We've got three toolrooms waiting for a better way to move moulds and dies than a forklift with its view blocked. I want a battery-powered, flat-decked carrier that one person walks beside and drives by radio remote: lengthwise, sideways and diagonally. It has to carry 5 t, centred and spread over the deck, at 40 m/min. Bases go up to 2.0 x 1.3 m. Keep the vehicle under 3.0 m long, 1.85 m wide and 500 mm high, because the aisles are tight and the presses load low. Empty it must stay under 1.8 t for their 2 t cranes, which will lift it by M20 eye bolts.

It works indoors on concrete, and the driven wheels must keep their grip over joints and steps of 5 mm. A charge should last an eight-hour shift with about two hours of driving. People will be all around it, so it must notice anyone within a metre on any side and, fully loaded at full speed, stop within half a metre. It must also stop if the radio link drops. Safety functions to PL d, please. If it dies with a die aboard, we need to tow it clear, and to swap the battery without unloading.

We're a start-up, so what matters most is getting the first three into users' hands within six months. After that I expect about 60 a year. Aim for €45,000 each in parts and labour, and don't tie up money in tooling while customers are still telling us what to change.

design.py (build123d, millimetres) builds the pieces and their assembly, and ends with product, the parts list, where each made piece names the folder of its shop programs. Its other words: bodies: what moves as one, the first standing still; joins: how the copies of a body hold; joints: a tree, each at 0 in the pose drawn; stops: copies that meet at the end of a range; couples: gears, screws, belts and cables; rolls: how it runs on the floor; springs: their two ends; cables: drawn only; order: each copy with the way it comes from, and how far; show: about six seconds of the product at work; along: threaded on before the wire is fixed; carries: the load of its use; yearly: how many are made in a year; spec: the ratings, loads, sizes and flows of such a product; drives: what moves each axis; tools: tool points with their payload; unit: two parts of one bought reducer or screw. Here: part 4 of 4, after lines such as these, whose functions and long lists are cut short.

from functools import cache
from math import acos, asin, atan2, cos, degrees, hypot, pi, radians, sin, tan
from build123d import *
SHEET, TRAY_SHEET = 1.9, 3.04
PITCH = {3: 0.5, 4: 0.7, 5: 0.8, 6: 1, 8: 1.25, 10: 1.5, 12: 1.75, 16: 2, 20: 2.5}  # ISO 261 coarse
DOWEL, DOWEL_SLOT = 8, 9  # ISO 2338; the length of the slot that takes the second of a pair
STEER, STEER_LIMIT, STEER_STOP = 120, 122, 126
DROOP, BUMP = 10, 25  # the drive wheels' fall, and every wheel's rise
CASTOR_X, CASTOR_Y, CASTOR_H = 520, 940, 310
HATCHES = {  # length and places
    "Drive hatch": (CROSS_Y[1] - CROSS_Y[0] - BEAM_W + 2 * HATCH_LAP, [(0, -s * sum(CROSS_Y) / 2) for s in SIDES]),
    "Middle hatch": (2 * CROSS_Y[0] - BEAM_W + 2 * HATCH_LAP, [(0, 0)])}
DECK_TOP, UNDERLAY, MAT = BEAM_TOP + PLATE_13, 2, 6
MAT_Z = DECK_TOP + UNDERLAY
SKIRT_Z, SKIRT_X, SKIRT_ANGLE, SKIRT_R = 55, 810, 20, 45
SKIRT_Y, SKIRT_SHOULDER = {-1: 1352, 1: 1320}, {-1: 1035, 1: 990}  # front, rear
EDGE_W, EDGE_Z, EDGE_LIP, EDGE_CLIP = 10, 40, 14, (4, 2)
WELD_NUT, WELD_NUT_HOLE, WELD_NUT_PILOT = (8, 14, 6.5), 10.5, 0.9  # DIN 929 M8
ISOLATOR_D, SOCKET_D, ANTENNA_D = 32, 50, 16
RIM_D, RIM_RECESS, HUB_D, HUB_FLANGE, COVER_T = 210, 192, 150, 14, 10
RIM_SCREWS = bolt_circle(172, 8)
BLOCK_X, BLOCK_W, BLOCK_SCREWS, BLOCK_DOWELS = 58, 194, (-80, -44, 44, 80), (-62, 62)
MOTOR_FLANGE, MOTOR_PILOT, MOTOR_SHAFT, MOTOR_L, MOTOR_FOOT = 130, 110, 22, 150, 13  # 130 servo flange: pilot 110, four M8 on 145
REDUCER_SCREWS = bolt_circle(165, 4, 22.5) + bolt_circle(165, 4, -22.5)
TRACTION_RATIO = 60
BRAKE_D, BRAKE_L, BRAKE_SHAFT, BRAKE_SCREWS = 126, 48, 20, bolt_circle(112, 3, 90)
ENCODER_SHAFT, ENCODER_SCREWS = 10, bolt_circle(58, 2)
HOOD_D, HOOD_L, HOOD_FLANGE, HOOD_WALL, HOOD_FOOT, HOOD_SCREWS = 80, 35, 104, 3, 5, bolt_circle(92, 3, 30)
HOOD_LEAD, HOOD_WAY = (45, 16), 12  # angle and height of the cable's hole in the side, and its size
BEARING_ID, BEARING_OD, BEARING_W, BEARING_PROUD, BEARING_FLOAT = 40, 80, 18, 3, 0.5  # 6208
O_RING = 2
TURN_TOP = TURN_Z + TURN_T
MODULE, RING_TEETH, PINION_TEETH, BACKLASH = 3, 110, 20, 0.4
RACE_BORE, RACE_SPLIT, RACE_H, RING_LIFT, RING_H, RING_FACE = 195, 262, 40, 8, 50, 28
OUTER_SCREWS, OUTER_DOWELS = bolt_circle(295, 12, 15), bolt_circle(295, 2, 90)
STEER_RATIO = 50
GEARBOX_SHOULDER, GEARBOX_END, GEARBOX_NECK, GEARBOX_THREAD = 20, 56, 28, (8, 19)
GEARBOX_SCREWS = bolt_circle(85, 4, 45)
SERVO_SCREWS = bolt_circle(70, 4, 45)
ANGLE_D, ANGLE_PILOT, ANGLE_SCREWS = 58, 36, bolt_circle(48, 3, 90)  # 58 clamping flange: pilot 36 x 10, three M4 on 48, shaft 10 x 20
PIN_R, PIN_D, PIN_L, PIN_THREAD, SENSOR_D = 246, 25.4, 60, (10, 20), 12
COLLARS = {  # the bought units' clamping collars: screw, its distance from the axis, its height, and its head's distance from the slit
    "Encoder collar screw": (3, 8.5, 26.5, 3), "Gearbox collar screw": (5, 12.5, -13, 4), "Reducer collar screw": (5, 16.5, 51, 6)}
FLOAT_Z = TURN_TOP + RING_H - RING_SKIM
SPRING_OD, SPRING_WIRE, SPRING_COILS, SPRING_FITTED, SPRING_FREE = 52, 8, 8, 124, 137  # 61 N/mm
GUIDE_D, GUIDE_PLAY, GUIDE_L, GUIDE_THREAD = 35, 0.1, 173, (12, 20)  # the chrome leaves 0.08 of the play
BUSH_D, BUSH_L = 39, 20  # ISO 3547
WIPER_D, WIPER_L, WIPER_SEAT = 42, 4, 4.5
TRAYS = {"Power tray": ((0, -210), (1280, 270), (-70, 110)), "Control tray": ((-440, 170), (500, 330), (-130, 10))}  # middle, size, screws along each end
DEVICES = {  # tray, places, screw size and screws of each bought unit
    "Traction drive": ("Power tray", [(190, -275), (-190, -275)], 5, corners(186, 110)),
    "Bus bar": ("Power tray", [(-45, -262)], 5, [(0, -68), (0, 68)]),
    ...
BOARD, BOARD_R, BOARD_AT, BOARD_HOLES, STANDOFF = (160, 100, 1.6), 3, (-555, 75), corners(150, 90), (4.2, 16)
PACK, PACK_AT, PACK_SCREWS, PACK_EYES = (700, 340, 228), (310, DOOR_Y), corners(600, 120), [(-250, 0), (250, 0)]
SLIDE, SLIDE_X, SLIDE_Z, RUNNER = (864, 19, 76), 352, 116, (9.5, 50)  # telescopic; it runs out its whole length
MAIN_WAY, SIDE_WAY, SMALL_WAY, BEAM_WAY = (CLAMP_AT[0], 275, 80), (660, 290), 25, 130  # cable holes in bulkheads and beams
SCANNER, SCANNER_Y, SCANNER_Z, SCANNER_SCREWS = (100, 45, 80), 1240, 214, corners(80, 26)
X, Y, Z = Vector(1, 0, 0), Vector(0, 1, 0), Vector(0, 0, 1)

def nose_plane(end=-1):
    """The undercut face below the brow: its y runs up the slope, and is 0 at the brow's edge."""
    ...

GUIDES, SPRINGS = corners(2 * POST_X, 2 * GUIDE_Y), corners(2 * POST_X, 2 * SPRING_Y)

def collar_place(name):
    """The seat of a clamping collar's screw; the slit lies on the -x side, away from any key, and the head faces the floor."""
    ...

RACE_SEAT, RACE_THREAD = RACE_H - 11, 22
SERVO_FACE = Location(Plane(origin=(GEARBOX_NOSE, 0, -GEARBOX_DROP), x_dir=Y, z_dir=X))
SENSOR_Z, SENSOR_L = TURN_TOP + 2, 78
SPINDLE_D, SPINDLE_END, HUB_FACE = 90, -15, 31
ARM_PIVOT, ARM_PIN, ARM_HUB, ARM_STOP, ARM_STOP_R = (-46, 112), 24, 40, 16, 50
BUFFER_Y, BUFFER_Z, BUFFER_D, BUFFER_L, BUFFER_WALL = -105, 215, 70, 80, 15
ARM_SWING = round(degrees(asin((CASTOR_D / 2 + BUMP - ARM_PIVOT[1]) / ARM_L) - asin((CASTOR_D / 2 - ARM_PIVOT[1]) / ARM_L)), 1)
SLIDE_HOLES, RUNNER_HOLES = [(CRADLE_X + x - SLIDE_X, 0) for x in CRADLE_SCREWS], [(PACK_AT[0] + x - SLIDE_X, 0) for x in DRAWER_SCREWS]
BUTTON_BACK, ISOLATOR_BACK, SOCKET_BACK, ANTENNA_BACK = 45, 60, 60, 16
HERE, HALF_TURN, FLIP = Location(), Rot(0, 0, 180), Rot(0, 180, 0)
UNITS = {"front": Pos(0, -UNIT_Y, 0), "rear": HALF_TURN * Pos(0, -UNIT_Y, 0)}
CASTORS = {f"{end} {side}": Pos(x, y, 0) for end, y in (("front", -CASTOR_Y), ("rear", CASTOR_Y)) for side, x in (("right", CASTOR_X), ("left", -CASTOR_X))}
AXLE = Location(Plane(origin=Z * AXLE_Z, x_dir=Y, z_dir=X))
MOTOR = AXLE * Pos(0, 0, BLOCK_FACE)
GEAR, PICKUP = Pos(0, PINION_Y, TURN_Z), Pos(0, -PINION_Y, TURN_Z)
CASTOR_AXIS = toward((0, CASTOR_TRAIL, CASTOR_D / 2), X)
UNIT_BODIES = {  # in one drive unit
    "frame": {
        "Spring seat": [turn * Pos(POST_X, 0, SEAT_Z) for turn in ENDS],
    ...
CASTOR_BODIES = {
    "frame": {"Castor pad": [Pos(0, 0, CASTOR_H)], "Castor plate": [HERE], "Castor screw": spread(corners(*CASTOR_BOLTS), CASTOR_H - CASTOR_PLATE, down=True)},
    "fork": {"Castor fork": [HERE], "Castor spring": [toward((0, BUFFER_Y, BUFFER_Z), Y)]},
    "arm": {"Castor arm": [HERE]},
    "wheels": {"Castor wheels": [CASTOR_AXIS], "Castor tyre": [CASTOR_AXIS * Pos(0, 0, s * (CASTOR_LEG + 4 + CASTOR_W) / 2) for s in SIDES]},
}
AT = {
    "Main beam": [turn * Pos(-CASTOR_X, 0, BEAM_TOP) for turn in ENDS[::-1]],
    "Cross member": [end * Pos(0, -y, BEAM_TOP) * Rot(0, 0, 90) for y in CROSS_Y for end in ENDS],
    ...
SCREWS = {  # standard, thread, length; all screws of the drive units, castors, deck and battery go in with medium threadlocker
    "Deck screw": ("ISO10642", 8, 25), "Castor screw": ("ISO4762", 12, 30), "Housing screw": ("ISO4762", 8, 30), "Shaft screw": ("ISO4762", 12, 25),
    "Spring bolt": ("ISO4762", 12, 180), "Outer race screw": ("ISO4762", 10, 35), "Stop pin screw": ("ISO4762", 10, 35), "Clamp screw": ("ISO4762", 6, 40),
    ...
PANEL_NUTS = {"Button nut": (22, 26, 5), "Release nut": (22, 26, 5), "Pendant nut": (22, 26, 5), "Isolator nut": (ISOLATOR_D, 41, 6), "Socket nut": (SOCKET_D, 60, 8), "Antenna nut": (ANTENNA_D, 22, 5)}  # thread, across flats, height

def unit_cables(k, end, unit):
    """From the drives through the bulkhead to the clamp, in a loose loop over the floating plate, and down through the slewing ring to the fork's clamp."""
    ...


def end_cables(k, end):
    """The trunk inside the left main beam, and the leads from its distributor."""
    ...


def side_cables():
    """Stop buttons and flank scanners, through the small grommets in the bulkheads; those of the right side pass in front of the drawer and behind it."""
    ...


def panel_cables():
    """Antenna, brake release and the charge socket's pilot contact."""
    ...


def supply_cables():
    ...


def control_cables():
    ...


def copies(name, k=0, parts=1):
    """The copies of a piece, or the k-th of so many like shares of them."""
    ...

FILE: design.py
def put(names, way=None, travel=100):
    return {"put": names, **({"from": [round(v, 3) for v in way], "travel": travel} if way else {})}


def group(name, steps, way, travel):
    return [{"group": name, "steps": steps}, put([f"@{name}"], way, travel)]


def made(material, finish, *names, folder=None):
    return {name: {"folder": folder or name.lower().replace(" ", "_"), "material": material, "finish": finish} for name in names}


def bought(name, finish, grams, threads=(), **more):
    return {"bought": name, "finish": finish, "grams": grams, **({"threads": threads} if threads else {}), **more}


def threads(size, spots, start, stop, male=False, pitch=None, at=HERE):
    return [{"male": male, "d": size, "pitch": pitch or PITCH[size], "from": list((at * Pos(x, y, start)).position), "to": list((at * Pos(x, y, stop)).position)} for x, y in spots]


def collar_thread(name):
    size, _, _, seat = COLLARS[name]
    return threads(size, [(0, 0)], -seat - 0.5, -seat - 2.8 * size, at=collar_place(name))


def joined(a, b, how):
    return [[p, q, how] for p, q in zip(a, b)]


def each(name, times):
    return [copy for copy in copies(name) for _ in range(times)]


def unit_order(k, end):
    def of(*names):
        return [copy for name in names for copy in copies(name, k, 2)]

    out = X * (1 - 2 * k)  # the motor's side
    shafts, housings = of("Guide shaft"), of("Guide housing")
    guides = [step for n, (housing, *inserts) in enumerate(zip(housings, of("Lower bush"), of("Upper bush"), of("Lower wiper"), of("Upper wiper")))
              for step in group(f"{end} guide {n + 1}", [put([housing]), *[put([copy], way, 30) for copy, way in zip(inserts, (-Z, Z, -Z, Z))]], -Z, 60)]
    # The housings' screws are only nipped up at first, and tightened once the shafts are in the bushes.
    return guides + [put(of("Housing screw"), Z, 60)] + group(f"{end} drive unit", [
        put(of("Motor block")),
        put(of("Reducer spindle", "Reducer hub", "Reducer sun"), -out, 40),
        put(of("Reducer screw"), out, 50),
        *group(f"{end} motor", [put(of("Traction motor", "Traction rotor")), put(of("Motor key", "Brake key"), Y * (1 - 2 * k), 20)], out, 70),
        put(of("Motor screw"), out, 200), put(of("Reducer collar screw"), -Z, 110),
        put(of("Wheel rim", "Tyre"), -out, 100),
        *group(f"{end} wheel cover", [
            put(of("Wheel cover")),
            *group(f"{end} bearing block", [put(of("Bearing block")), put(of("Lip seal"), out, 20), put(of("Bearing outer ring", "Bearing inner ring"), -out, 30)], -out, 50),
            put(of("Stub washer"), -out, 20), put(of("Stub screw"), -out, 30),
            put(of("Cap O-ring"), -out, 30), put(of("Bearing cap"), -out, 30), put(of("Cap screw"), -out, 30)], -out, 30),
        put(of("Rim screw"), -out, 120),
        put(of("Brake", "Brake disc"), out, 80), put(of("Brake screw"), out, 60),
        put(of("Motor encoder", "Encoder hub"), out, 40), put(of("Motor encoder screw"), out, 40), put(of("Encoder collar screw"), -Z, 30),
        put(of("Encoder hood"), out, 40), put(of("Hood grommet"), (Y * (1 - 2 * k) + Z).normalized(), 20), put(of("Hood screw"), out, 50),
        put(of("Block dowel"), Z, 30), put(of("Turning plate"), Z, 40), put(of("Block screw"), Z, 50),
        put(of("Clamp post"), Z, 30), put(of("Clamp post screw"), Z, 40), put(of("Fork clamp")[:1], Z, 30), put(of("Fork clamp")[1:], Z, 30), put(of("Clamp bar"), Z, 30),
        put(of("Fork clamp screw"), -out, 60), put(of("Support screw"), Z, 50),
        *group(f"{end} steering gear", [put(of("Gearbox case", "Gearbox output", "Gearbox input")), put(of("Pinion key"), out, 20),
                                        put(of("Steering motor", "Steering rotor"), out, 40), put(of("Steering motor screw"), out, 130), put(of("Gearbox collar screw"), -Z, 45)], -Z, 70),
        put(of("Gearbox screw"), Z, 60),
        put(of("Angle encoder", "Angle shaft"), -Z, 70), put(of("Angle encoder screw"), Z, 60),
        *group(f"{end} slewing ring", [put(of("Inner race", "Outer race")), put(of("Outer race dowel"), Z, 30), put(of("Inner race dowel"), -Z, 30)], Z, 60),
        put(of("Inner race screw"), Z, 60),
        put(of("Steering pinion"), Z, 70), put(of("Pinion washer"), Z, 30), put(of("Pinion screw"), Z, 40),
        put(of("Encoder pinion"), Z, 50), put(of("Set screw"), out, 15),
        *group(f"{end} floating plate", [
            put(of("Floating plate")), put(of("Angle bracket")[:1], out, 40), put(of("Angle bracket")[1:], -out, 40),
            put(shafts, Z, 40), put(of("Shaft washer"), -Z, 20), put(of("Shaft screw"), -Z, 40),
            put(of("Limit switch"), Z, 80), put(of("Lower switch nut"), -Z, 50), put(of("Upper switch nut"), Z, 30),
            put(of("Stop pin"), -Z, 30), put(of("Stop pin screw"), Z, 50),
            put(of("Cable clamp")[:1], Z, 30), put(of("Cable clamp")[1:], Z, 30), put(of("Clamp plate"), Z, 30), put(of("Clamp screw"), Z, 60)], Z, 150),
        put(of("Outer race screw"), Z, 50),
        put(of("Spacer tube"), Z, 40), put(of("Spring"), Z, 170),
    ], -Z, 420) + [put(of("Stop washer"), Z, 60), put(of("Spring bolt"), Z, 200)]


def tray_order(name, side, more=()):
    devices = [copy for device, (on, *_) in DEVICES.items() if on == name for copy in copies(device)]
    return [{"group": name.lower(), "steps": [put(copies(name)), *more, put(devices, Z, 40), put(copies(f"{name} screw"), Z, 100)]},
            {"put": [f"@{name.lower()}"], "path": [[0, 0, 12], [side * 1500, 0, 0]]}]


def panel_order(side, end, more=()):
    name, k, out = f"{'Right' if side > 0 else 'Left'} {end.lower()} panel", (side < 0) * 2 + (end == "Rear"), X * side
    skin = copies("Rear facing", side < 0, 2) if end == "Rear" else copies(f"{name.split()[0]} facing")
    return group(name.lower(), [put(copies(name)), put(copies("Stop button", k, 4), out, 60), put(copies("Button nut", k, 4), -out, 60), *more, put(skin, out, 30)], out, 150)


def end_order(k, shell, rim, nose_plate, light):
    out = Y * (2 * k - 1)
    face = nose_plane(2 * k - 1).z_dir
    return group(shell.lower(), [put(copies(shell)), put(copies(rim), Z, 20), put(copies(nose_plate), out, 250),
                                 put(copies(f"{light} lens"), face, 20), put(copies(f"{light} LED strip"), -face, 5)], out, 500) + [put(copies("Nose screw", k, 2), Z, 120)]


S355, S235, DC01, DX51D, C45 = "structural steel S355", "mild steel S235", "steel DC01", "galvanised steel DX51D", "steel C45"
ORANGE, BLUE, BLACK, GREY = "#e08a45 paint", "#7b8dac paint", "#2a2d2c paint", "#4a4e52 paint"
ORIGIN = [(0, 0)]
HUB_REDUCER, SLEWING_RING = "planetary wheel hub reducer 60:1, 1100 N m, with two taper roller bearings and lip seal", "four-point slewing bearing 195 x 336 x 50, outer race toothed m3 z110, with lip seals and grease nipple"
TRACTION_MOTOR, STEERING_MOTOR = "AC servo motor 48 V 3 kW 3000 rpm 9.5 N m, 130 flange, with rear shaft", "AC servo motor 48 V 400 W 3000 rpm 1.27 N m, 60 flange, with encoder"
STEERING_GEARBOX, WHEEL_BEARING = "right-angle planetary gearbox size 75, 50:1, 120 N m, output on taper roller bearings for 4200 N radial at mid-shaft", "ball bearing 6208-2RS C3"
SPRING_BRAKE, MOTOR_ENCODER, ANGLE_ENCODER = "spring-applied brake 24 V 30 W 16 N m with hand release", "hollow-shaft encoder 5 V, 48 x 10", "multiturn absolute encoder 24 V, 58 clamping flange"
CASTOR = "spring-loaded twin-wheel swivel castor 200 x 2 x 60, crowned polyurethane on iron, 2400 kg, at the wheel 1.5 kN preload and 650 N/mm over 25 mm, sealed ball bearings"
DRIVE_WHEEL = "flange-mounted drive wheel 260 x 90, polyurethane 92 Shore A cast on a steel rim, bore 150, eight holes on 172, 1800 kg"
TELESCOPE = "heavy-duty telescopic ball slide 864 x 76 x 19, full extension, 180 kg a pair, locks shut and open"
RADAR = "safety radar scanner 60 GHz, 140 deg, PL d, 24 V 6 W, 100 x 45 x 80"
ENDS_NUMBERED = list(enumerate(UNITS))

product = {
    "name": "Heavy-load platform AGV, 5 t, driven by radio remote",
    "yearly": 60,
    "pieces": {
        **made(S355, GREY, "Main beam", "Cross member", "Bulkhead", "End plate", "Floor", "Side rail", "End rail", "End sill", "Castor pad", "Spring seat", "Lifting block",
               "Floating plate", "Angle bracket"),
        **made(S355, GREY, "Tow block", folder="lifting_block"),
        **made(S355, BLACK, "Deck", *HATCHES),
        **made("rubber NBR", "#2e3130 rubber", "Mat", "Underlay"),
        **made(DC01, BLUE, "Fascia", "Fascia nose"),
        **made(DC01, BLUE, "Fascia rim", folder="rim"),
        **made(DC01, ORANGE, "Tail rim", folder="rim"),
        **made(DC01, ORANGE, "Tail trim", "Tail nose", "Right trim", "Left trim"),
        **made(DC01, BLACK, "Front wall", "Rear wall", "Right front panel", "Right rear panel", "Left front panel", "Left rear panel"),
        **made(DC01, "#3b3d3e paint", "Door"),
        **made(S235, "#c9712f paint", "Front skirt", "Rear skirt", "Side skirt"),
        **made("ABS", "#2a2d2c plastic", "Right facing", "Left facing", "Rear facing"),
        **made("acrylic", "#6b7d9a plastic", "Centre plate"),
        **made("acrylic", "#3fd0d8 plastic", "Corner lens", "Tail lens"),
        **made(S355, "zinc steel", "Turning plate", "Motor block", "Bearing block", "Stop pin"),
        **made(S235, "zinc steel", "Spacer tube", "Stop washer", "Stub washer", "Pinion washer", "Clamp post", "Clamp bar", "Slide bracket", *TRAYS),
        **made(S235, "zinc steel", "Shaft washer", folder="stop_washer"),
        **made(C45, "blackened steel", "Guide housing", "Wheel cover", "Bearing cap"),
        **made(C45, "chrome", "Guide shaft"),
        **made("spring steel", "#1f4fa0 paint", "Spring"),
        **made("case-hardening steel 16MnCr5", "steel", "Steering pinion"),
        **made("acetal (POM)", "white plastic", "Encoder pinion"),
        **made("acetal (POM)", "black plastic", "Cable clamp", "Fork clamp", folder="cable_clamp"),
        **made("aluminium 6061-T6", "aluminium", "Encoder hood"),
        **made(DX51D, "zinc steel", "Battery tray", "Scanner bracket", "Clamp plate"),
        **made("FR4", "green plastic", "Controller board"),
        "Wheel rim": bought(DRIVE_WHEEL, "blackened steel", 8100),
        "Tyre": bought(DRIVE_WHEEL, "#c8551e rubber", 2050),
        **{name: bought(f"PTFE-lined steel bush ISO 3547 {GUIDE_D} x {BUSH_D} x {BUSH_L}, greased", "bronze", 35) for name in ("Lower bush", "Upper bush")},
        **{name: bought(f"wiper seal {GUIDE_D} x {WIPER_D} x {WIPER_L}", "black rubber", 4, material="rubber NBR") for name in ("Lower wiper", "Upper wiper")},
        "Traction motor": bought(TRACTION_MOTOR, "black paint", 8500, threads(6, BRAKE_SCREWS, MOTOR_L, MOTOR_L - 15)),
        "Traction rotor": bought(TRACTION_MOTOR, "steel", 3000),
        "Reducer spindle": bought(HUB_REDUCER, "blackened steel", 6000, threads(10, REDUCER_SCREWS, BLOCK_X, BLOCK_X - 20)),
        "Reducer hub": bought(HUB_REDUCER, "blackened steel", 6500, threads(8, RIM_SCREWS, HUB_FLANGE, HUB_FACE)),
        "Reducer sun": bought(HUB_REDUCER, "steel", 600, collar_thread("Reducer collar screw")),
        "Brake": bought(SPRING_BRAKE, "zinc steel", 2400, threads(4, HOOD_SCREWS, BRAKE_L, BRAKE_L - 10) + threads(3, ENCODER_SCREWS, BRAKE_L, BRAKE_L - 10)),
        "Brake disc": bought(SPRING_BRAKE, "steel", 300),
        "Motor encoder": bought(MOTOR_ENCODER, "black plastic", 90),
        "Encoder hub": bought(MOTOR_ENCODER, "brass", 45, collar_thread("Encoder collar screw")),
        "Bearing outer ring": bought(WHEEL_BEARING, "steel", 250),
        "Bearing inner ring": bought(WHEEL_BEARING, "steel", 120),
        "Lip seal": bought("radial shaft seal DIN 3760 A 50 x 70 x 8", "black rubber", 25, material="rubber NBR"),
        "Cap O-ring": {"bought": f"ORING {BEARING_OD}x{O_RING}"},
        "Inner race": bought(SLEWING_RING, "steel", 7200),
        "Outer race": bought(SLEWING_RING, "steel", 9200, threads(10, OUTER_SCREWS, RING_H, RING_H - RACE_THREAD)),
        "Steering motor": bought(STEERING_MOTOR, "black paint", 1050),
        "Steering rotor": bought(STEERING_MOTOR, "steel", 350),
        "Gearbox case": bought(STEERING_GEARBOX, "aluminium", 4400, threads(6, GEARBOX_SCREWS, 0, -16) + threads(5, SERVO_SCREWS, 0, -14, at=SERVO_FACE)),
        "Gearbox output": bought(STEERING_GEARBOX, "steel", 700, threads(GEARBOX_THREAD[0], ORIGIN, GEARBOX_END, GEARBOX_END - GEARBOX_THREAD[1])),
        "Gearbox input": bought(STEERING_GEARBOX, "steel", 200, collar_thread("Gearbox collar screw")),
        "Angle encoder": bought(ANGLE_ENCODER, "aluminium", 300, threads(4, ANGLE_SCREWS, 0, -10)),
        "Angle shaft": bought(ANGLE_ENCODER, "steel", 60),
        "Limit switch": bought("inductive limit switch M12, 24 V, PNP, 4 mm", "chrome", 40, threads(SENSOR_D, ORIGIN, 0, SENSOR_L - 6, True, 1)),
        **{name: {"bought": "ISO4035 M12x1"} for name in ("Lower switch nut", "Upper switch nut")},
        **{name: bought(f"parallel key DIN 6885 A 6 x 6 x {length}", "steel", length / 4) for name, length in (("Motor key", 32), ("Pinion key", 32), ("Brake key", 18))},
        **{name: {"bought": f"ISO2338 {DOWEL}x24"} for name in ("Block dowel", "Inner race dowel", "Outer race dowel")},
        "Castor plate": bought(CASTOR, "zinc steel", 4900),
        "Castor fork": bought(CASTOR, "zinc steel", 7000),
        "Castor arm": bought(CASTOR, "zinc steel", 2300),
        "Castor spring": bought(CASTOR, "#c8551e rubber", 350),
        "Castor wheels": bought(CASTOR, "cast iron", 13000),
        "Castor tyre": bought(CASTOR, "#c8551e rubber", 620),
        "Battery": bought("LiFePO4 battery 51.2 V 150 Ah in steel case, with BMS protection, thermistors, its own fuse 250 A and a DIN 43589 socket", "#27456e paint", 72000,
                          threads(8, PACK_SCREWS, 0, 16) + threads(10, PACK_EYES, PACK[2] - 3, PACK[2] - 23)),
        "Battery plug": bought("battery plug DIN 43589, 250 A, keyed and touch-proof, with handle and pilot contacts for CAN", "black plastic", 550),
        "Battery slide": bought(TELESCOPE, "zinc steel", 3100, threads(6, SLIDE_HOLES, 0, SLIDE[1] - RUNNER[0] - 0.1)),
        "Slide runner": bought(TELESCOPE, "zinc steel", 1400, threads(6, RUNNER_HOLES, SLIDE[1], SLIDE[1] - RUNNER[0])),
        "Buffer battery": bought("buffer battery 24 V 5 Ah with charger and fuse", "grey plastic", 3800),
        "Traction drive": bought("servo drive 48 V, 80 A rated, 160 A peak, CANopen, STO, SS1, safe speed, brake output with release input", "aluminium", 2200),
        "Steering drive": bought("servo drive 48 V, 12 A rated, 36 A peak, CANopen, STO, fused", "aluminium", 600),
        "Bus bar": bought("insulated bus bar 250 A, six studs, with cover", "black plastic", 350),
        "Drive fuse block": bought("fuse block 250 A with cover, fuses 80 V 2 x 100 A and 2 x 20 A", "black plastic", 450),
        "Service fuse block": bought("feed-through fuse block 250 A with cover, fuses 80 V 63 A and 15 A", "black plastic", 300),
        "Main fuse": bought("fuse holder with cover and fuse 200 A 80 V", "black plastic", 250),
        "Contactor": bought("sealed DC contactor 250 A, coil 24 V 2 W, with mirror contact and, on each main stud, an eyelet fuse holder with fuse 2 A 80 V", "black plastic", 450),
        "Precharge resistor": bought("resistor 47 ohm 50 W in aluminium case", "brass", 80),
        "Converter": bought("DC converter 48 V to 24 V 350 W, fused", "aluminium", 900),
        "Safety controller": bought("modular safety controller 24 V, two channels, PL d", "yellow plastic", 900),
        "Radio receiver": bought("radio remote receiver 24 V, CANopen, with two force-guided stop relays, PL d", "grey plastic", 450),
        "Terminal block": bought("terminal block 24 V with six fuses", "grey plastic", 250),
        "Distributor": bought("M12 junction box 24 V 12 A, six sockets on terminals", "black plastic", 150),
        "Horn": bought("sounder 24 V 2 W", "red plastic", 150),
        **{name: bought(RADAR, "yellow plastic", 450, threads(5, SCANNER_SCREWS, 0, 12)) for name in ("Scanner", "Flank scanner")},
        **{f"{end} contact edge": bought("pressure-sensitive safety edge on a steel-cored clip foot, two channels, cut to length", "#1e2020 rubber", 1500, material="rubber EPDM") for end in ("Front", "Rear")},
        "Corner LED strip": bought("side-bending LED strip 24 V 4 W, cyan", "#3fd0d8 plastic", 15),
        "Tail LED strip": bought("LED strip 24 V 2 W, cyan", "#3fd0d8 plastic", 8),
        "Stop button": bought("low-profile emergency stop button 22 mm, latching, two NC contacts", "#b3202c plastic", 60, threads(22, ORIGIN, 0, -14, True, 1)),
        "Release switch": bought("key switch 22 mm, 24 V 6 A, two NO and two NC contacts", "chrome", 70, threads(22, ORIGIN, 0, -14, True, 1)),
        "Pendant socket": bought("panel socket 22 mm, two poles, 24 V 6 A, with cap, for the hold-to-run button's lead", "black plastic", 50, threads(22, ORIGIN, 0, -14, True, 1)),
        "Isolator": bought("battery isolator switch 250 A", "red plastic", 400, threads(ISOLATOR_D, ORIGIN, -SHEET, 8, True, 1.5)),
        "Charge socket": bought("charging socket 80 A with pilot contacts and cap", "black plastic", 200, threads(SOCKET_D, ORIGIN, 0, -16, True, 1.5)),
        "Antenna": bought("flat puck antenna 433 MHz", "black plastic", 60, threads(ANTENNA_D, ORIGIN, 0, -ANTENNA_BACK, True, 1.5)),
        **{name: bought(f"panel nut M{d}", "black plastic", d / 2, threads(d, ORIGIN, 0, height, False, 1 if d == 22 else 1.5)) for name, (d, _, height) in PANEL_NUTS.items()},
        **{f"{name} grommet": bought(f"rubber grommet for a hole of {d}", "black rubber", d / 5, material="rubber EPDM") for name, d in (("Main", MAIN_WAY[2]), ("Plate", SMALL_WAY), ("Beam", SMALL_WAY), ("Skirt", SMALL_WAY), ("Hood", HOOD_WAY))},
        "Foot nut": bought("weld nut DIN 929 M8", "steel", 6, threads(8, ORIGIN, -WELD_NUT_PILOT, WELD_NUT[2]), material=DC01),
        "Standoff": {"bought": f"STANDOFF M3x{STANDOFF[1]}"},
        **{name: {"bought": f"{standard} M{d}x{length}", **({"finish": "blackened steel"} if name == "Door screw" else {})} for name, (standard, d, length) in SCREWS.items()},
    },
    "bodies": {
        "frame": ["Main beam-1"],
        **{f"{end} {body}": [copy for name in pieces for copy in copies(name, k, 2)] for k, end in ENDS_NUMBERED for body, pieces in UNIT_BODIES.items() if body != "frame"},
        **{f"{corner} castor {body}": [copy for name in pieces for copy in copies(name, k, 4)] for k, corner in enumerate(CASTORS) for body, pieces in CASTOR_BODIES.items() if body != "frame"},
    },
    "joins": [
        # MIG fillet welds; the floor is welded from inside the bay, so that its underside stays flush
        *[[copy, beam, "weld"] for name in ("Cross member", "Bulkhead", "End plate") for copy in copies(name) for beam in copies("Main beam")],
        *joined(copies("Bulkhead"), copies("Cross member"), "weld"),
        *[[copy, bulkhead, "weld"] for copy in copies("Side rail") + copies("Floor") for bulkhead in copies("Bulkhead")],
        *joined(copies("Side rail")[:2], each("Floor", 2), "weld"),
        *joined(copies("End rail") + copies("End sill"), 2 * copies("End plate"), "weld"),
        *joined(copies("Castor pad"), 2 * copies("Main beam"), "weld"),
        *joined(copies("Spring seat"), copies("Main beam") + copies("Main beam")[::-1], "weld"),
        *joined(copies("Lifting block"), each("Main beam", 2), "weld"),
        ["Tow block-1", "End plate-2", "weld"],
        # two MIG fillets of leg 11 along each bracket's whole length: one under the plate, one in the step above
        *joined(copies("Angle bracket"), each("Floating plate", 2), "weld"),
        # TIG corner welds, ground flush
        *[[shell, f"{end} {part}-1", "weld"] for end, shell in (("Fascia", "Fascia-1"), ("Tail", "Tail trim-1")) for part in ("rim", "nose")],
        # projection welds
        *joined(copies("Foot nut"), ["Right trim-1", "Left trim-1", *each("Rear wall", 2)], "weld"),
        # the mat is not fastened: it is rolled back to reach the hatches, the covers' screws and the lifting threads
        *[["Underlay-1", plate, "rests"] for name in ("Deck", *HATCHES) for plate in copies(name)],
        # elastic polyurethane adhesive
        ["Mat-1", "Underlay-1", "glue"],
        *joined(copies("Centre plate"), ["Front wall-1", "Rear wall-1"], "glue"),
        *joined(copies("Corner lens") + copies("Tail lens"), each("Fascia nose", 2) + each("Tail nose", 2), "glue"),
        *joined(copies("Corner LED strip") + copies("Tail LED strip"), copies("Corner lens") + copies("Tail lens"), "glue"),
        *joined(copies("Right facing") + copies("Left facing") + copies("Rear facing"), [f"{side} {end} panel-1" for end in ("front", "rear") for side in ("Right", "Left")], "glue"),
        # clipped on, pressed in, and clamped by slit collars
        *[[f"{end} contact edge-1", skirt, "clamp"] for end in ("Front", "Rear") for skirt in (f"{end} skirt-1", *copies("Side skirt"))],
        ["Battery plug-1", "Battery-1", "press"],
        *[join for name in ("Lower bush", "Upper bush", "Lower wiper", "Upper wiper") for join in joined(copies(name), copies("Guide housing"), "press")],
        *joined(copies("Block dowel"), each("Motor block", 2), "press"),
        *joined(copies("Inner race dowel"), each("Inner race", 2), "press"),
        *joined(copies("Outer race dowel"), each("Outer race", 2), "press"),
        *joined(copies("Lip seal"), copies("Bearing block"), "press"),
        *joined(copies("Bearing inner ring"), copies("Wheel cover"), "press"),
        *joined(copies("Standoff"), each("Control tray", 4), "press"),
        *joined(copies("Encoder hub") + copies("Reducer sun"), 2 * copies("Traction rotor"), "clamp"),
        *joined(copies("Gearbox input"), copies("Steering rotor"), "clamp"),
    ],
    "joints": [
        *[{"name": f"{end} {name}", "type": kind, "on": on if on == "frame" else f"{end} {on}", "moves": f"{end} {moves}", "at": list((UNITS[end] * at).position),
           "axis": [round(v) for v in axis], **more}
          for _, end in ENDS_NUMBERED for name, kind, on, moves, at, axis, more in (
              ("suspension", "slide", "frame", "float", Pos(0, 0, FLOAT_Z), Z, {"range": [-DROOP, BUMP]}),
              ("steering", "hinge", "float", "fork", Pos(0, 0, TURN_TOP + RACE_H / 2), Z, {"range": [-STEER, STEER]}),
              ("traction", "hinge", "fork", "wheel", AXLE, X, {}),
              ("traction rotor", "hinge", "fork", "rotor", MOTOR, X, {}),
              ("steering pinion", "hinge", "fork", "pinion", GEAR, Z, {}),
              ("steering rotor", "hinge", "fork", "servo", GEAR * SERVO_FACE, X, {}),
              ("encoder pinion", "hinge", "fork", "pickup", PICKUP, Z, {}))],
        *[joint for corner, at in CASTORS.items() for joint in (
            {"name": f"{corner} swivel", "type": "hinge", "on": "frame", "moves": f"{corner} castor fork", "at": list(at.position + Z * (CASTOR_H - 30)), "axis": [0, 0, 1]},
            {"name": f"{corner} suspension", "type": "hinge", "on": f"{corner} castor fork", "moves": f"{corner} castor arm", "at": list((at * Pos(0, *ARM_PIVOT)).position), "axis": [1, 0, 0],
             "range": [0, ARM_SWING]},
            {"name": f"{corner} roll", "type": "hinge", "on": f"{corner} castor arm", "moves": f"{corner} castor wheels", "at": list((at * CASTOR_AXIS).position), "axis": [1, 0, 0]})],
    ],
    "stops": [stop for k, end in ENDS_NUMBERED for stop in (
        {"joint": f"{end} suspension", "at": BUMP, "between": [f"Angle bracket-{2 * k + 1}", f"Guide housing-{4 * k + 1}"]},
        {"joint": f"{end} suspension", "at": -DROOP, "between": [f"Stop washer-{4 * k + 1}", f"Spring seat-{2 * k + 1}"]})]
    + [{"joint": f"{corner} suspension", "at": at, "between": [f"Castor arm-{k + 1}", f"Castor fork-{k + 1}"]} for k, corner in enumerate(CASTORS) for at in (0, ARM_SWING)],

    "springs": [{"copy": copy, "from": [f"{end} float", list(at.position)], "to": ["frame", list(at.position + Z * SPRING_FITTED)]}
                for copy, at, end in zip(copies("Spring"), AT["Spring"], [end for end in UNITS for _ in SPRINGS])]
    + [{"copy": copy, "from": [f"{corner} castor fork", list(at.position)], "to": [f"{corner} castor arm", list(at.position + Y * BUFFER_L)]}
       for copy, at, corner in zip(copies("Castor spring"), AT["Castor spring"], CASTORS)],
    "couples": [couple for k, end in ENDS_NUMBERED for couple in (
        {"follows": f"{end} traction rotor", "drive": f"{end} traction", "ratio": -TRACTION_RATIO, "between": [f"Reducer sun-{k + 1}", f"Reducer hub-{k + 1}"], "unit": True},
        {"follows": f"{end} steering pinion", "drive": f"{end} steering", "ratio": RING_TEETH / PINION_TEETH, "between": [f"Steering pinion-{k + 1}", f"Outer race-{k + 1}"]},
        {"follows": f"{end} encoder pinion", "drive": f"{end} steering", "ratio": RING_TEETH / PINION_TEETH, "between": [f"Encoder pinion-{k + 1}", f"Outer race-{k + 1}"]},
        {"follows": f"{end} steering rotor", "drive": f"{end} steering pinion", "ratio": STEER_RATIO, "between": [f"Gearbox input-{k + 1}", f"Gearbox output-{k + 1}"], "unit": True})],
    "drives": [drive for k, end in ENDS_NUMBERED for drive in (
        {"joint": f"{end} traction", "by": [f"Traction motor-{k + 1}", f"Traction rotor-{k + 1}"], "rated": 515, "peak": 1030, "speed": 294, "brake": True},
        {"joint": f"{end} steering", "by": [f"Steering motor-{k + 1}", f"Steering rotor-{k + 1}"], "rated": 280, "peak": 600, "speed": 60})],
    "tools": [{"on": "Deck-1", "at": [0, 0, MAT_Z + MAT], "payload_kg": 5000}],
    "rolls": {"along": [0, -1, 0], "wheels": [[f"{end} traction", f"Tyre-{k + 1}"] for k, end in ENDS_NUMBERED] + [[f"{corner} roll", *copies("Castor tyre", k, 4)] for k, corner in enumerate(CASTORS)]},
    "carries": [{"on": [plate for name in ("Deck", *HATCHES) for plate in copies(name)], "newtons": 49050}],
    # Supply rails
    #   51.2 V, 130 A rated, 330 A for seconds, 35 mm2: battery > plug > main fuse 200 A > isolator > service fuse block > contactor 1 > contactor 2 (bridged by the
    #     precharge resistor) > drive fuse block; back by the bus bar. Every thinner branch is fused where it starts: 100 A and 25 mm2 to each traction drive,
    #     20 A and 4 mm2 to each steering drive, 15 A and 4 mm2 to the converter, 63 A and 16 mm2 to the charge contactor (contactor 3) and the charge socket (50 A),
    #     2 A to each lead of the precharge resistor, on contactor 2's studs.
    #   24 V, 14 A: converter > terminal block with fuses > controller board, safety controller, trunks, buffer battery. The radio is fed by the board;
    #     the drives' logic, the brakes and the flank scanners by the safety controller.
    #   24 V, 2.6 A, with all else dead: buffer battery > pendant socket with the hold-to-run button > release switch > each traction drive's release input, a diode on to its brake lead (blue).
    #     Key and button together lift both brakes for about two hours of towing, and the key's NC contacts hold the stop circuit open meanwhile (yellow).
    #   3.3 V, 0.5 A: step-down module on the controller board. The motor encoders take their 5 V from the drives.
    # Loads and signals
    #   Traction motor, 70 A rated, 140 A peak: its traction drive, orange 3 x 16 mm2. Brake, 24 V 1.3 A: that drive's brake output, green 6. Motor encoder: that drive, green 7.
    #   Steering motor with its encoder, 11 A rated, 26 A peak: its steering drive, orange hybrid 9. Angle encoder: that drive, green 7.
    #   Limit switches: controller board J3 and J4, black 5. Lights and sounders: controller board J5 > terminal block > trunk > distributor.
    #   End scanners and contact edges: distributor > trunk > terminal block > safety controller. Flank scanners: safety controller, black 5.
    #   Stop buttons, and the radio receiver's two stop relays, which open on the remote's stop and on loss of the link: safety controller, yellow, two channels each.
    #   The six scanners guard 1 m at the ends and flanks, but miss people at the corners, which still need a scanner each; from 40 m/min the loaded vehicle stops in 0.3 m. To dock they are muted, and the drives' safe speed then holds it to 3 m/min.
    #   The safety controller drives the contactors' coils (blue) and the four drives' safety inputs (violet, with CAN). On any stop the drives brake at 1 m/s2, within
    #     the tyres' grip; after 0.7 s STO and contactors 1 and 2 cut them, and the brakes fall in.
    #   Charge socket: dead until its pilot contact (yellow) tells the safety controller of a plug; that bars travel and closes contactor 3.
    #   Radio receiver's commands: controller board J6, violet; antenna by coax. The battery's BMS ends the CAN bus, through the plug.
    #   No fan: the drives sink through the trays into the floor, and the bulkheads are vented.
    "cables": [*[c for k, (end, unit) in enumerate(UNITS.items()) for c in unit_cables(k, end, unit)], *end_cables(0, -1), *end_cables(1, 1), *side_cables(), *panel_cables(), *supply_cables(), *control_cables()],
    "order": [
        put(["Main beam-1"]), put(copies("Cross member"), -X, 50), put(["Main beam-2"], -X, 50),
        put(copies("Spring seat"), -Z, 80), put(copies("Castor pad"), -Z, 30), put(copies("Lifting block"), Z, 120),
        put(copies("Bulkhead"), -Z, 150), put(["End plate-1"], -Y, 30), put(["End plate-2"], Y, 30),
        put(copies("End rail"), Z, 100), put(copies("End sill"), -Z, 30), put(copies("Tow block"), Y, 30),
        put(copies("Side rail")[::2], X, 120), put(copies("Side rail")[1::2], -X, 120), put(copies("Floor"), -Z, 30),
        *unit_order(0, "front"), *unit_order(1, "rear"),
        *[put([copy for name in ("Castor plate", "Castor fork", "Castor arm", "Castor spring", "Castor wheels", "Castor tyre") for copy in copies(name, k, 4)], -Z, 320) for k in range(4)],
        put(copies("Castor screw"), -Z, 300),
        put(copies("Main grommet"), Y, 20), put(copies("Plate grommet"), Y, 20), put(copies("Beam grommet"), -Z, 20),
        put(copies("Flank scanner", 0, 2), X, 70), put(copies("Flank scanner", 1, 2), -X, 70), put(copies("Flank scanner screw"), Z, 40),
        *tray_order("Power tray", -1),
        *tray_order("Control tray", -1, [put(copies("Standoff"), -Z, 20), put(copies("Controller board"), Z, 20), put(copies("Board screw"), Z, 20)]),
        put(copies("Tray screw"), Z, 100),
        {"group": "drawer", "steps": [
            put(copies("Battery tray")),
            *[step for k, out in enumerate((Y, -Y)) for step in (
                put(copies("Battery slide", k, 2) + copies("Slide runner", k, 2), out, 30), put(copies("Battery tray screw", k, 2), -out, 20),
                put(copies("Slide bracket", k, 2), out, 70), put(copies("Slide screw", k, 2), out, 20))],
            put(copies("Battery"), Z, 80), put(copies("Battery screw"), -Z, 30)]},
        {"put": ["@drawer"], "path": [[0, 0, 12], [950, 0, 0]]},
        {"put": copies("Slide bracket screw")[:1], "path": [[0, 0, 150], [0, -150, 0], [0, 0, 300]]}, put(copies("Slide bracket screw")[1:], Z, 400),
        put(copies("Battery plug"), -Y, 45),
        *[step for k, (end, out) in enumerate((("front", -Y), ("rear", Y))) for step in (
            *group(f"{end} scanner", [put(copies("Scanner bracket", k, 2)), put(copies("Scanner", k, 2), Z, 100), put(copies("Scanner screw", k, 2), -Z, 20)], out, 50),
            put(copies("Bracket screw", k, 2), out, 120), put(copies("Distributor", k, 2) + copies("Horn", k, 2), out, 50), put(copies("End plate screw", k, 2), out, 60),
            *group(f"{end} wall", [put([f"{end.title()} wall-1"]), *[put(copies("Foot nut", 1, 2), Z, 20)] * k, put(copies("Centre plate", k, 2), out, 20)], out, 450))],
        *panel_order(1, "Front"), *panel_order(1, "Rear"),
        *panel_order(-1, "Front", [put(["Isolator-1"], X, 40), put(["Isolator nut-1"], -X, 30), put(["Charge socket-1"], -X, 80), put(["Socket nut-1"], X, 80),
                                   put(["Antenna-1"], -X, 30), put(["Antenna nut-1"], X, 30), put(["Release switch-1"], -X, 60), put(["Release nut-1"], X, 60),
                                   put(["Pendant socket-1"], -X, 60), put(["Pendant nut-1"], X, 60)]),
        *panel_order(-1, "Rear"),
        put(["Front skirt-1", "Rear skirt-1", *copies("Side skirt")], -Z, 60), put(copies("Skirt screw"), -Z, 30), put(copies("Skirt grommet"), -Z, 20),
        put(["Front contact edge-1"], -Y, 1400), put(["Rear contact edge-1"], Y, 1400),
        put(["Deck-1"], Z, 40), put(copies("Deck screw"), Z, 40),
        *[step for k, (side, out) in enumerate((("Right", X), ("Left", -X)))
          for step in group(f"{side.lower()} trim", [put([f"{side} trim-1"]), put(copies("Foot nut", k, 4), Z, 20)], out, 120)],
        put(copies("Trim screw"), Z, 120), put(copies("Foot screw"), -Z, 30),
        *end_order(0, "Fascia", "Fascia rim", "Fascia nose", "Corner"), *end_order(1, "Tail trim", "Tail rim", "Tail nose", "Tail"),
        put(copies("Drive hatch") + copies("Middle hatch"), Z, 40), put(copies("Hatch screw"), Z, 40),
        *group("mat", [put(["Mat-1"]), put(["Underlay-1"], -Z, 20)], Z, 20),
        *[step for k, out in enumerate((X, -X)) for step in (put(copies("Door", k, 2), out, 40), put(copies("Door screw", k, 2), out, 30))],
    ],
    "show": [
        {"light": True, "seconds": 0.4},
        {"move": {"roll": 1000}, "seconds": 1.6},
        {"move": {**{f"{end} steering": 90 for end in UNITS}, **{f"{corner} swivel": 90 for corner in CASTORS}}, "seconds": 1.5},
        {"move": {**{f"{end} steering": -45 for end in UNITS}, **{f"{corner} swivel": -45 for corner in CASTORS}}, "seconds": 2.2},
        {"move": {**{f"{end} steering": 0 for end in UNITS}, **{f"{corner} swivel": 0 for corner in CASTORS}}, "seconds": 0.8},
        {"move": {"roll": 0}, "seconds": 1.6},
    ],
    "spec": {"size": [2 * (SKIRT_X + EDGE_W), sum(SKIRT_Y.values()) + 2 * EDGE_W, MAT_Z + MAT], "volts": 51.2, "watts": 6800, "mates": [["Lifting block-1", "M20"]],
             "grams": 1500000},
}
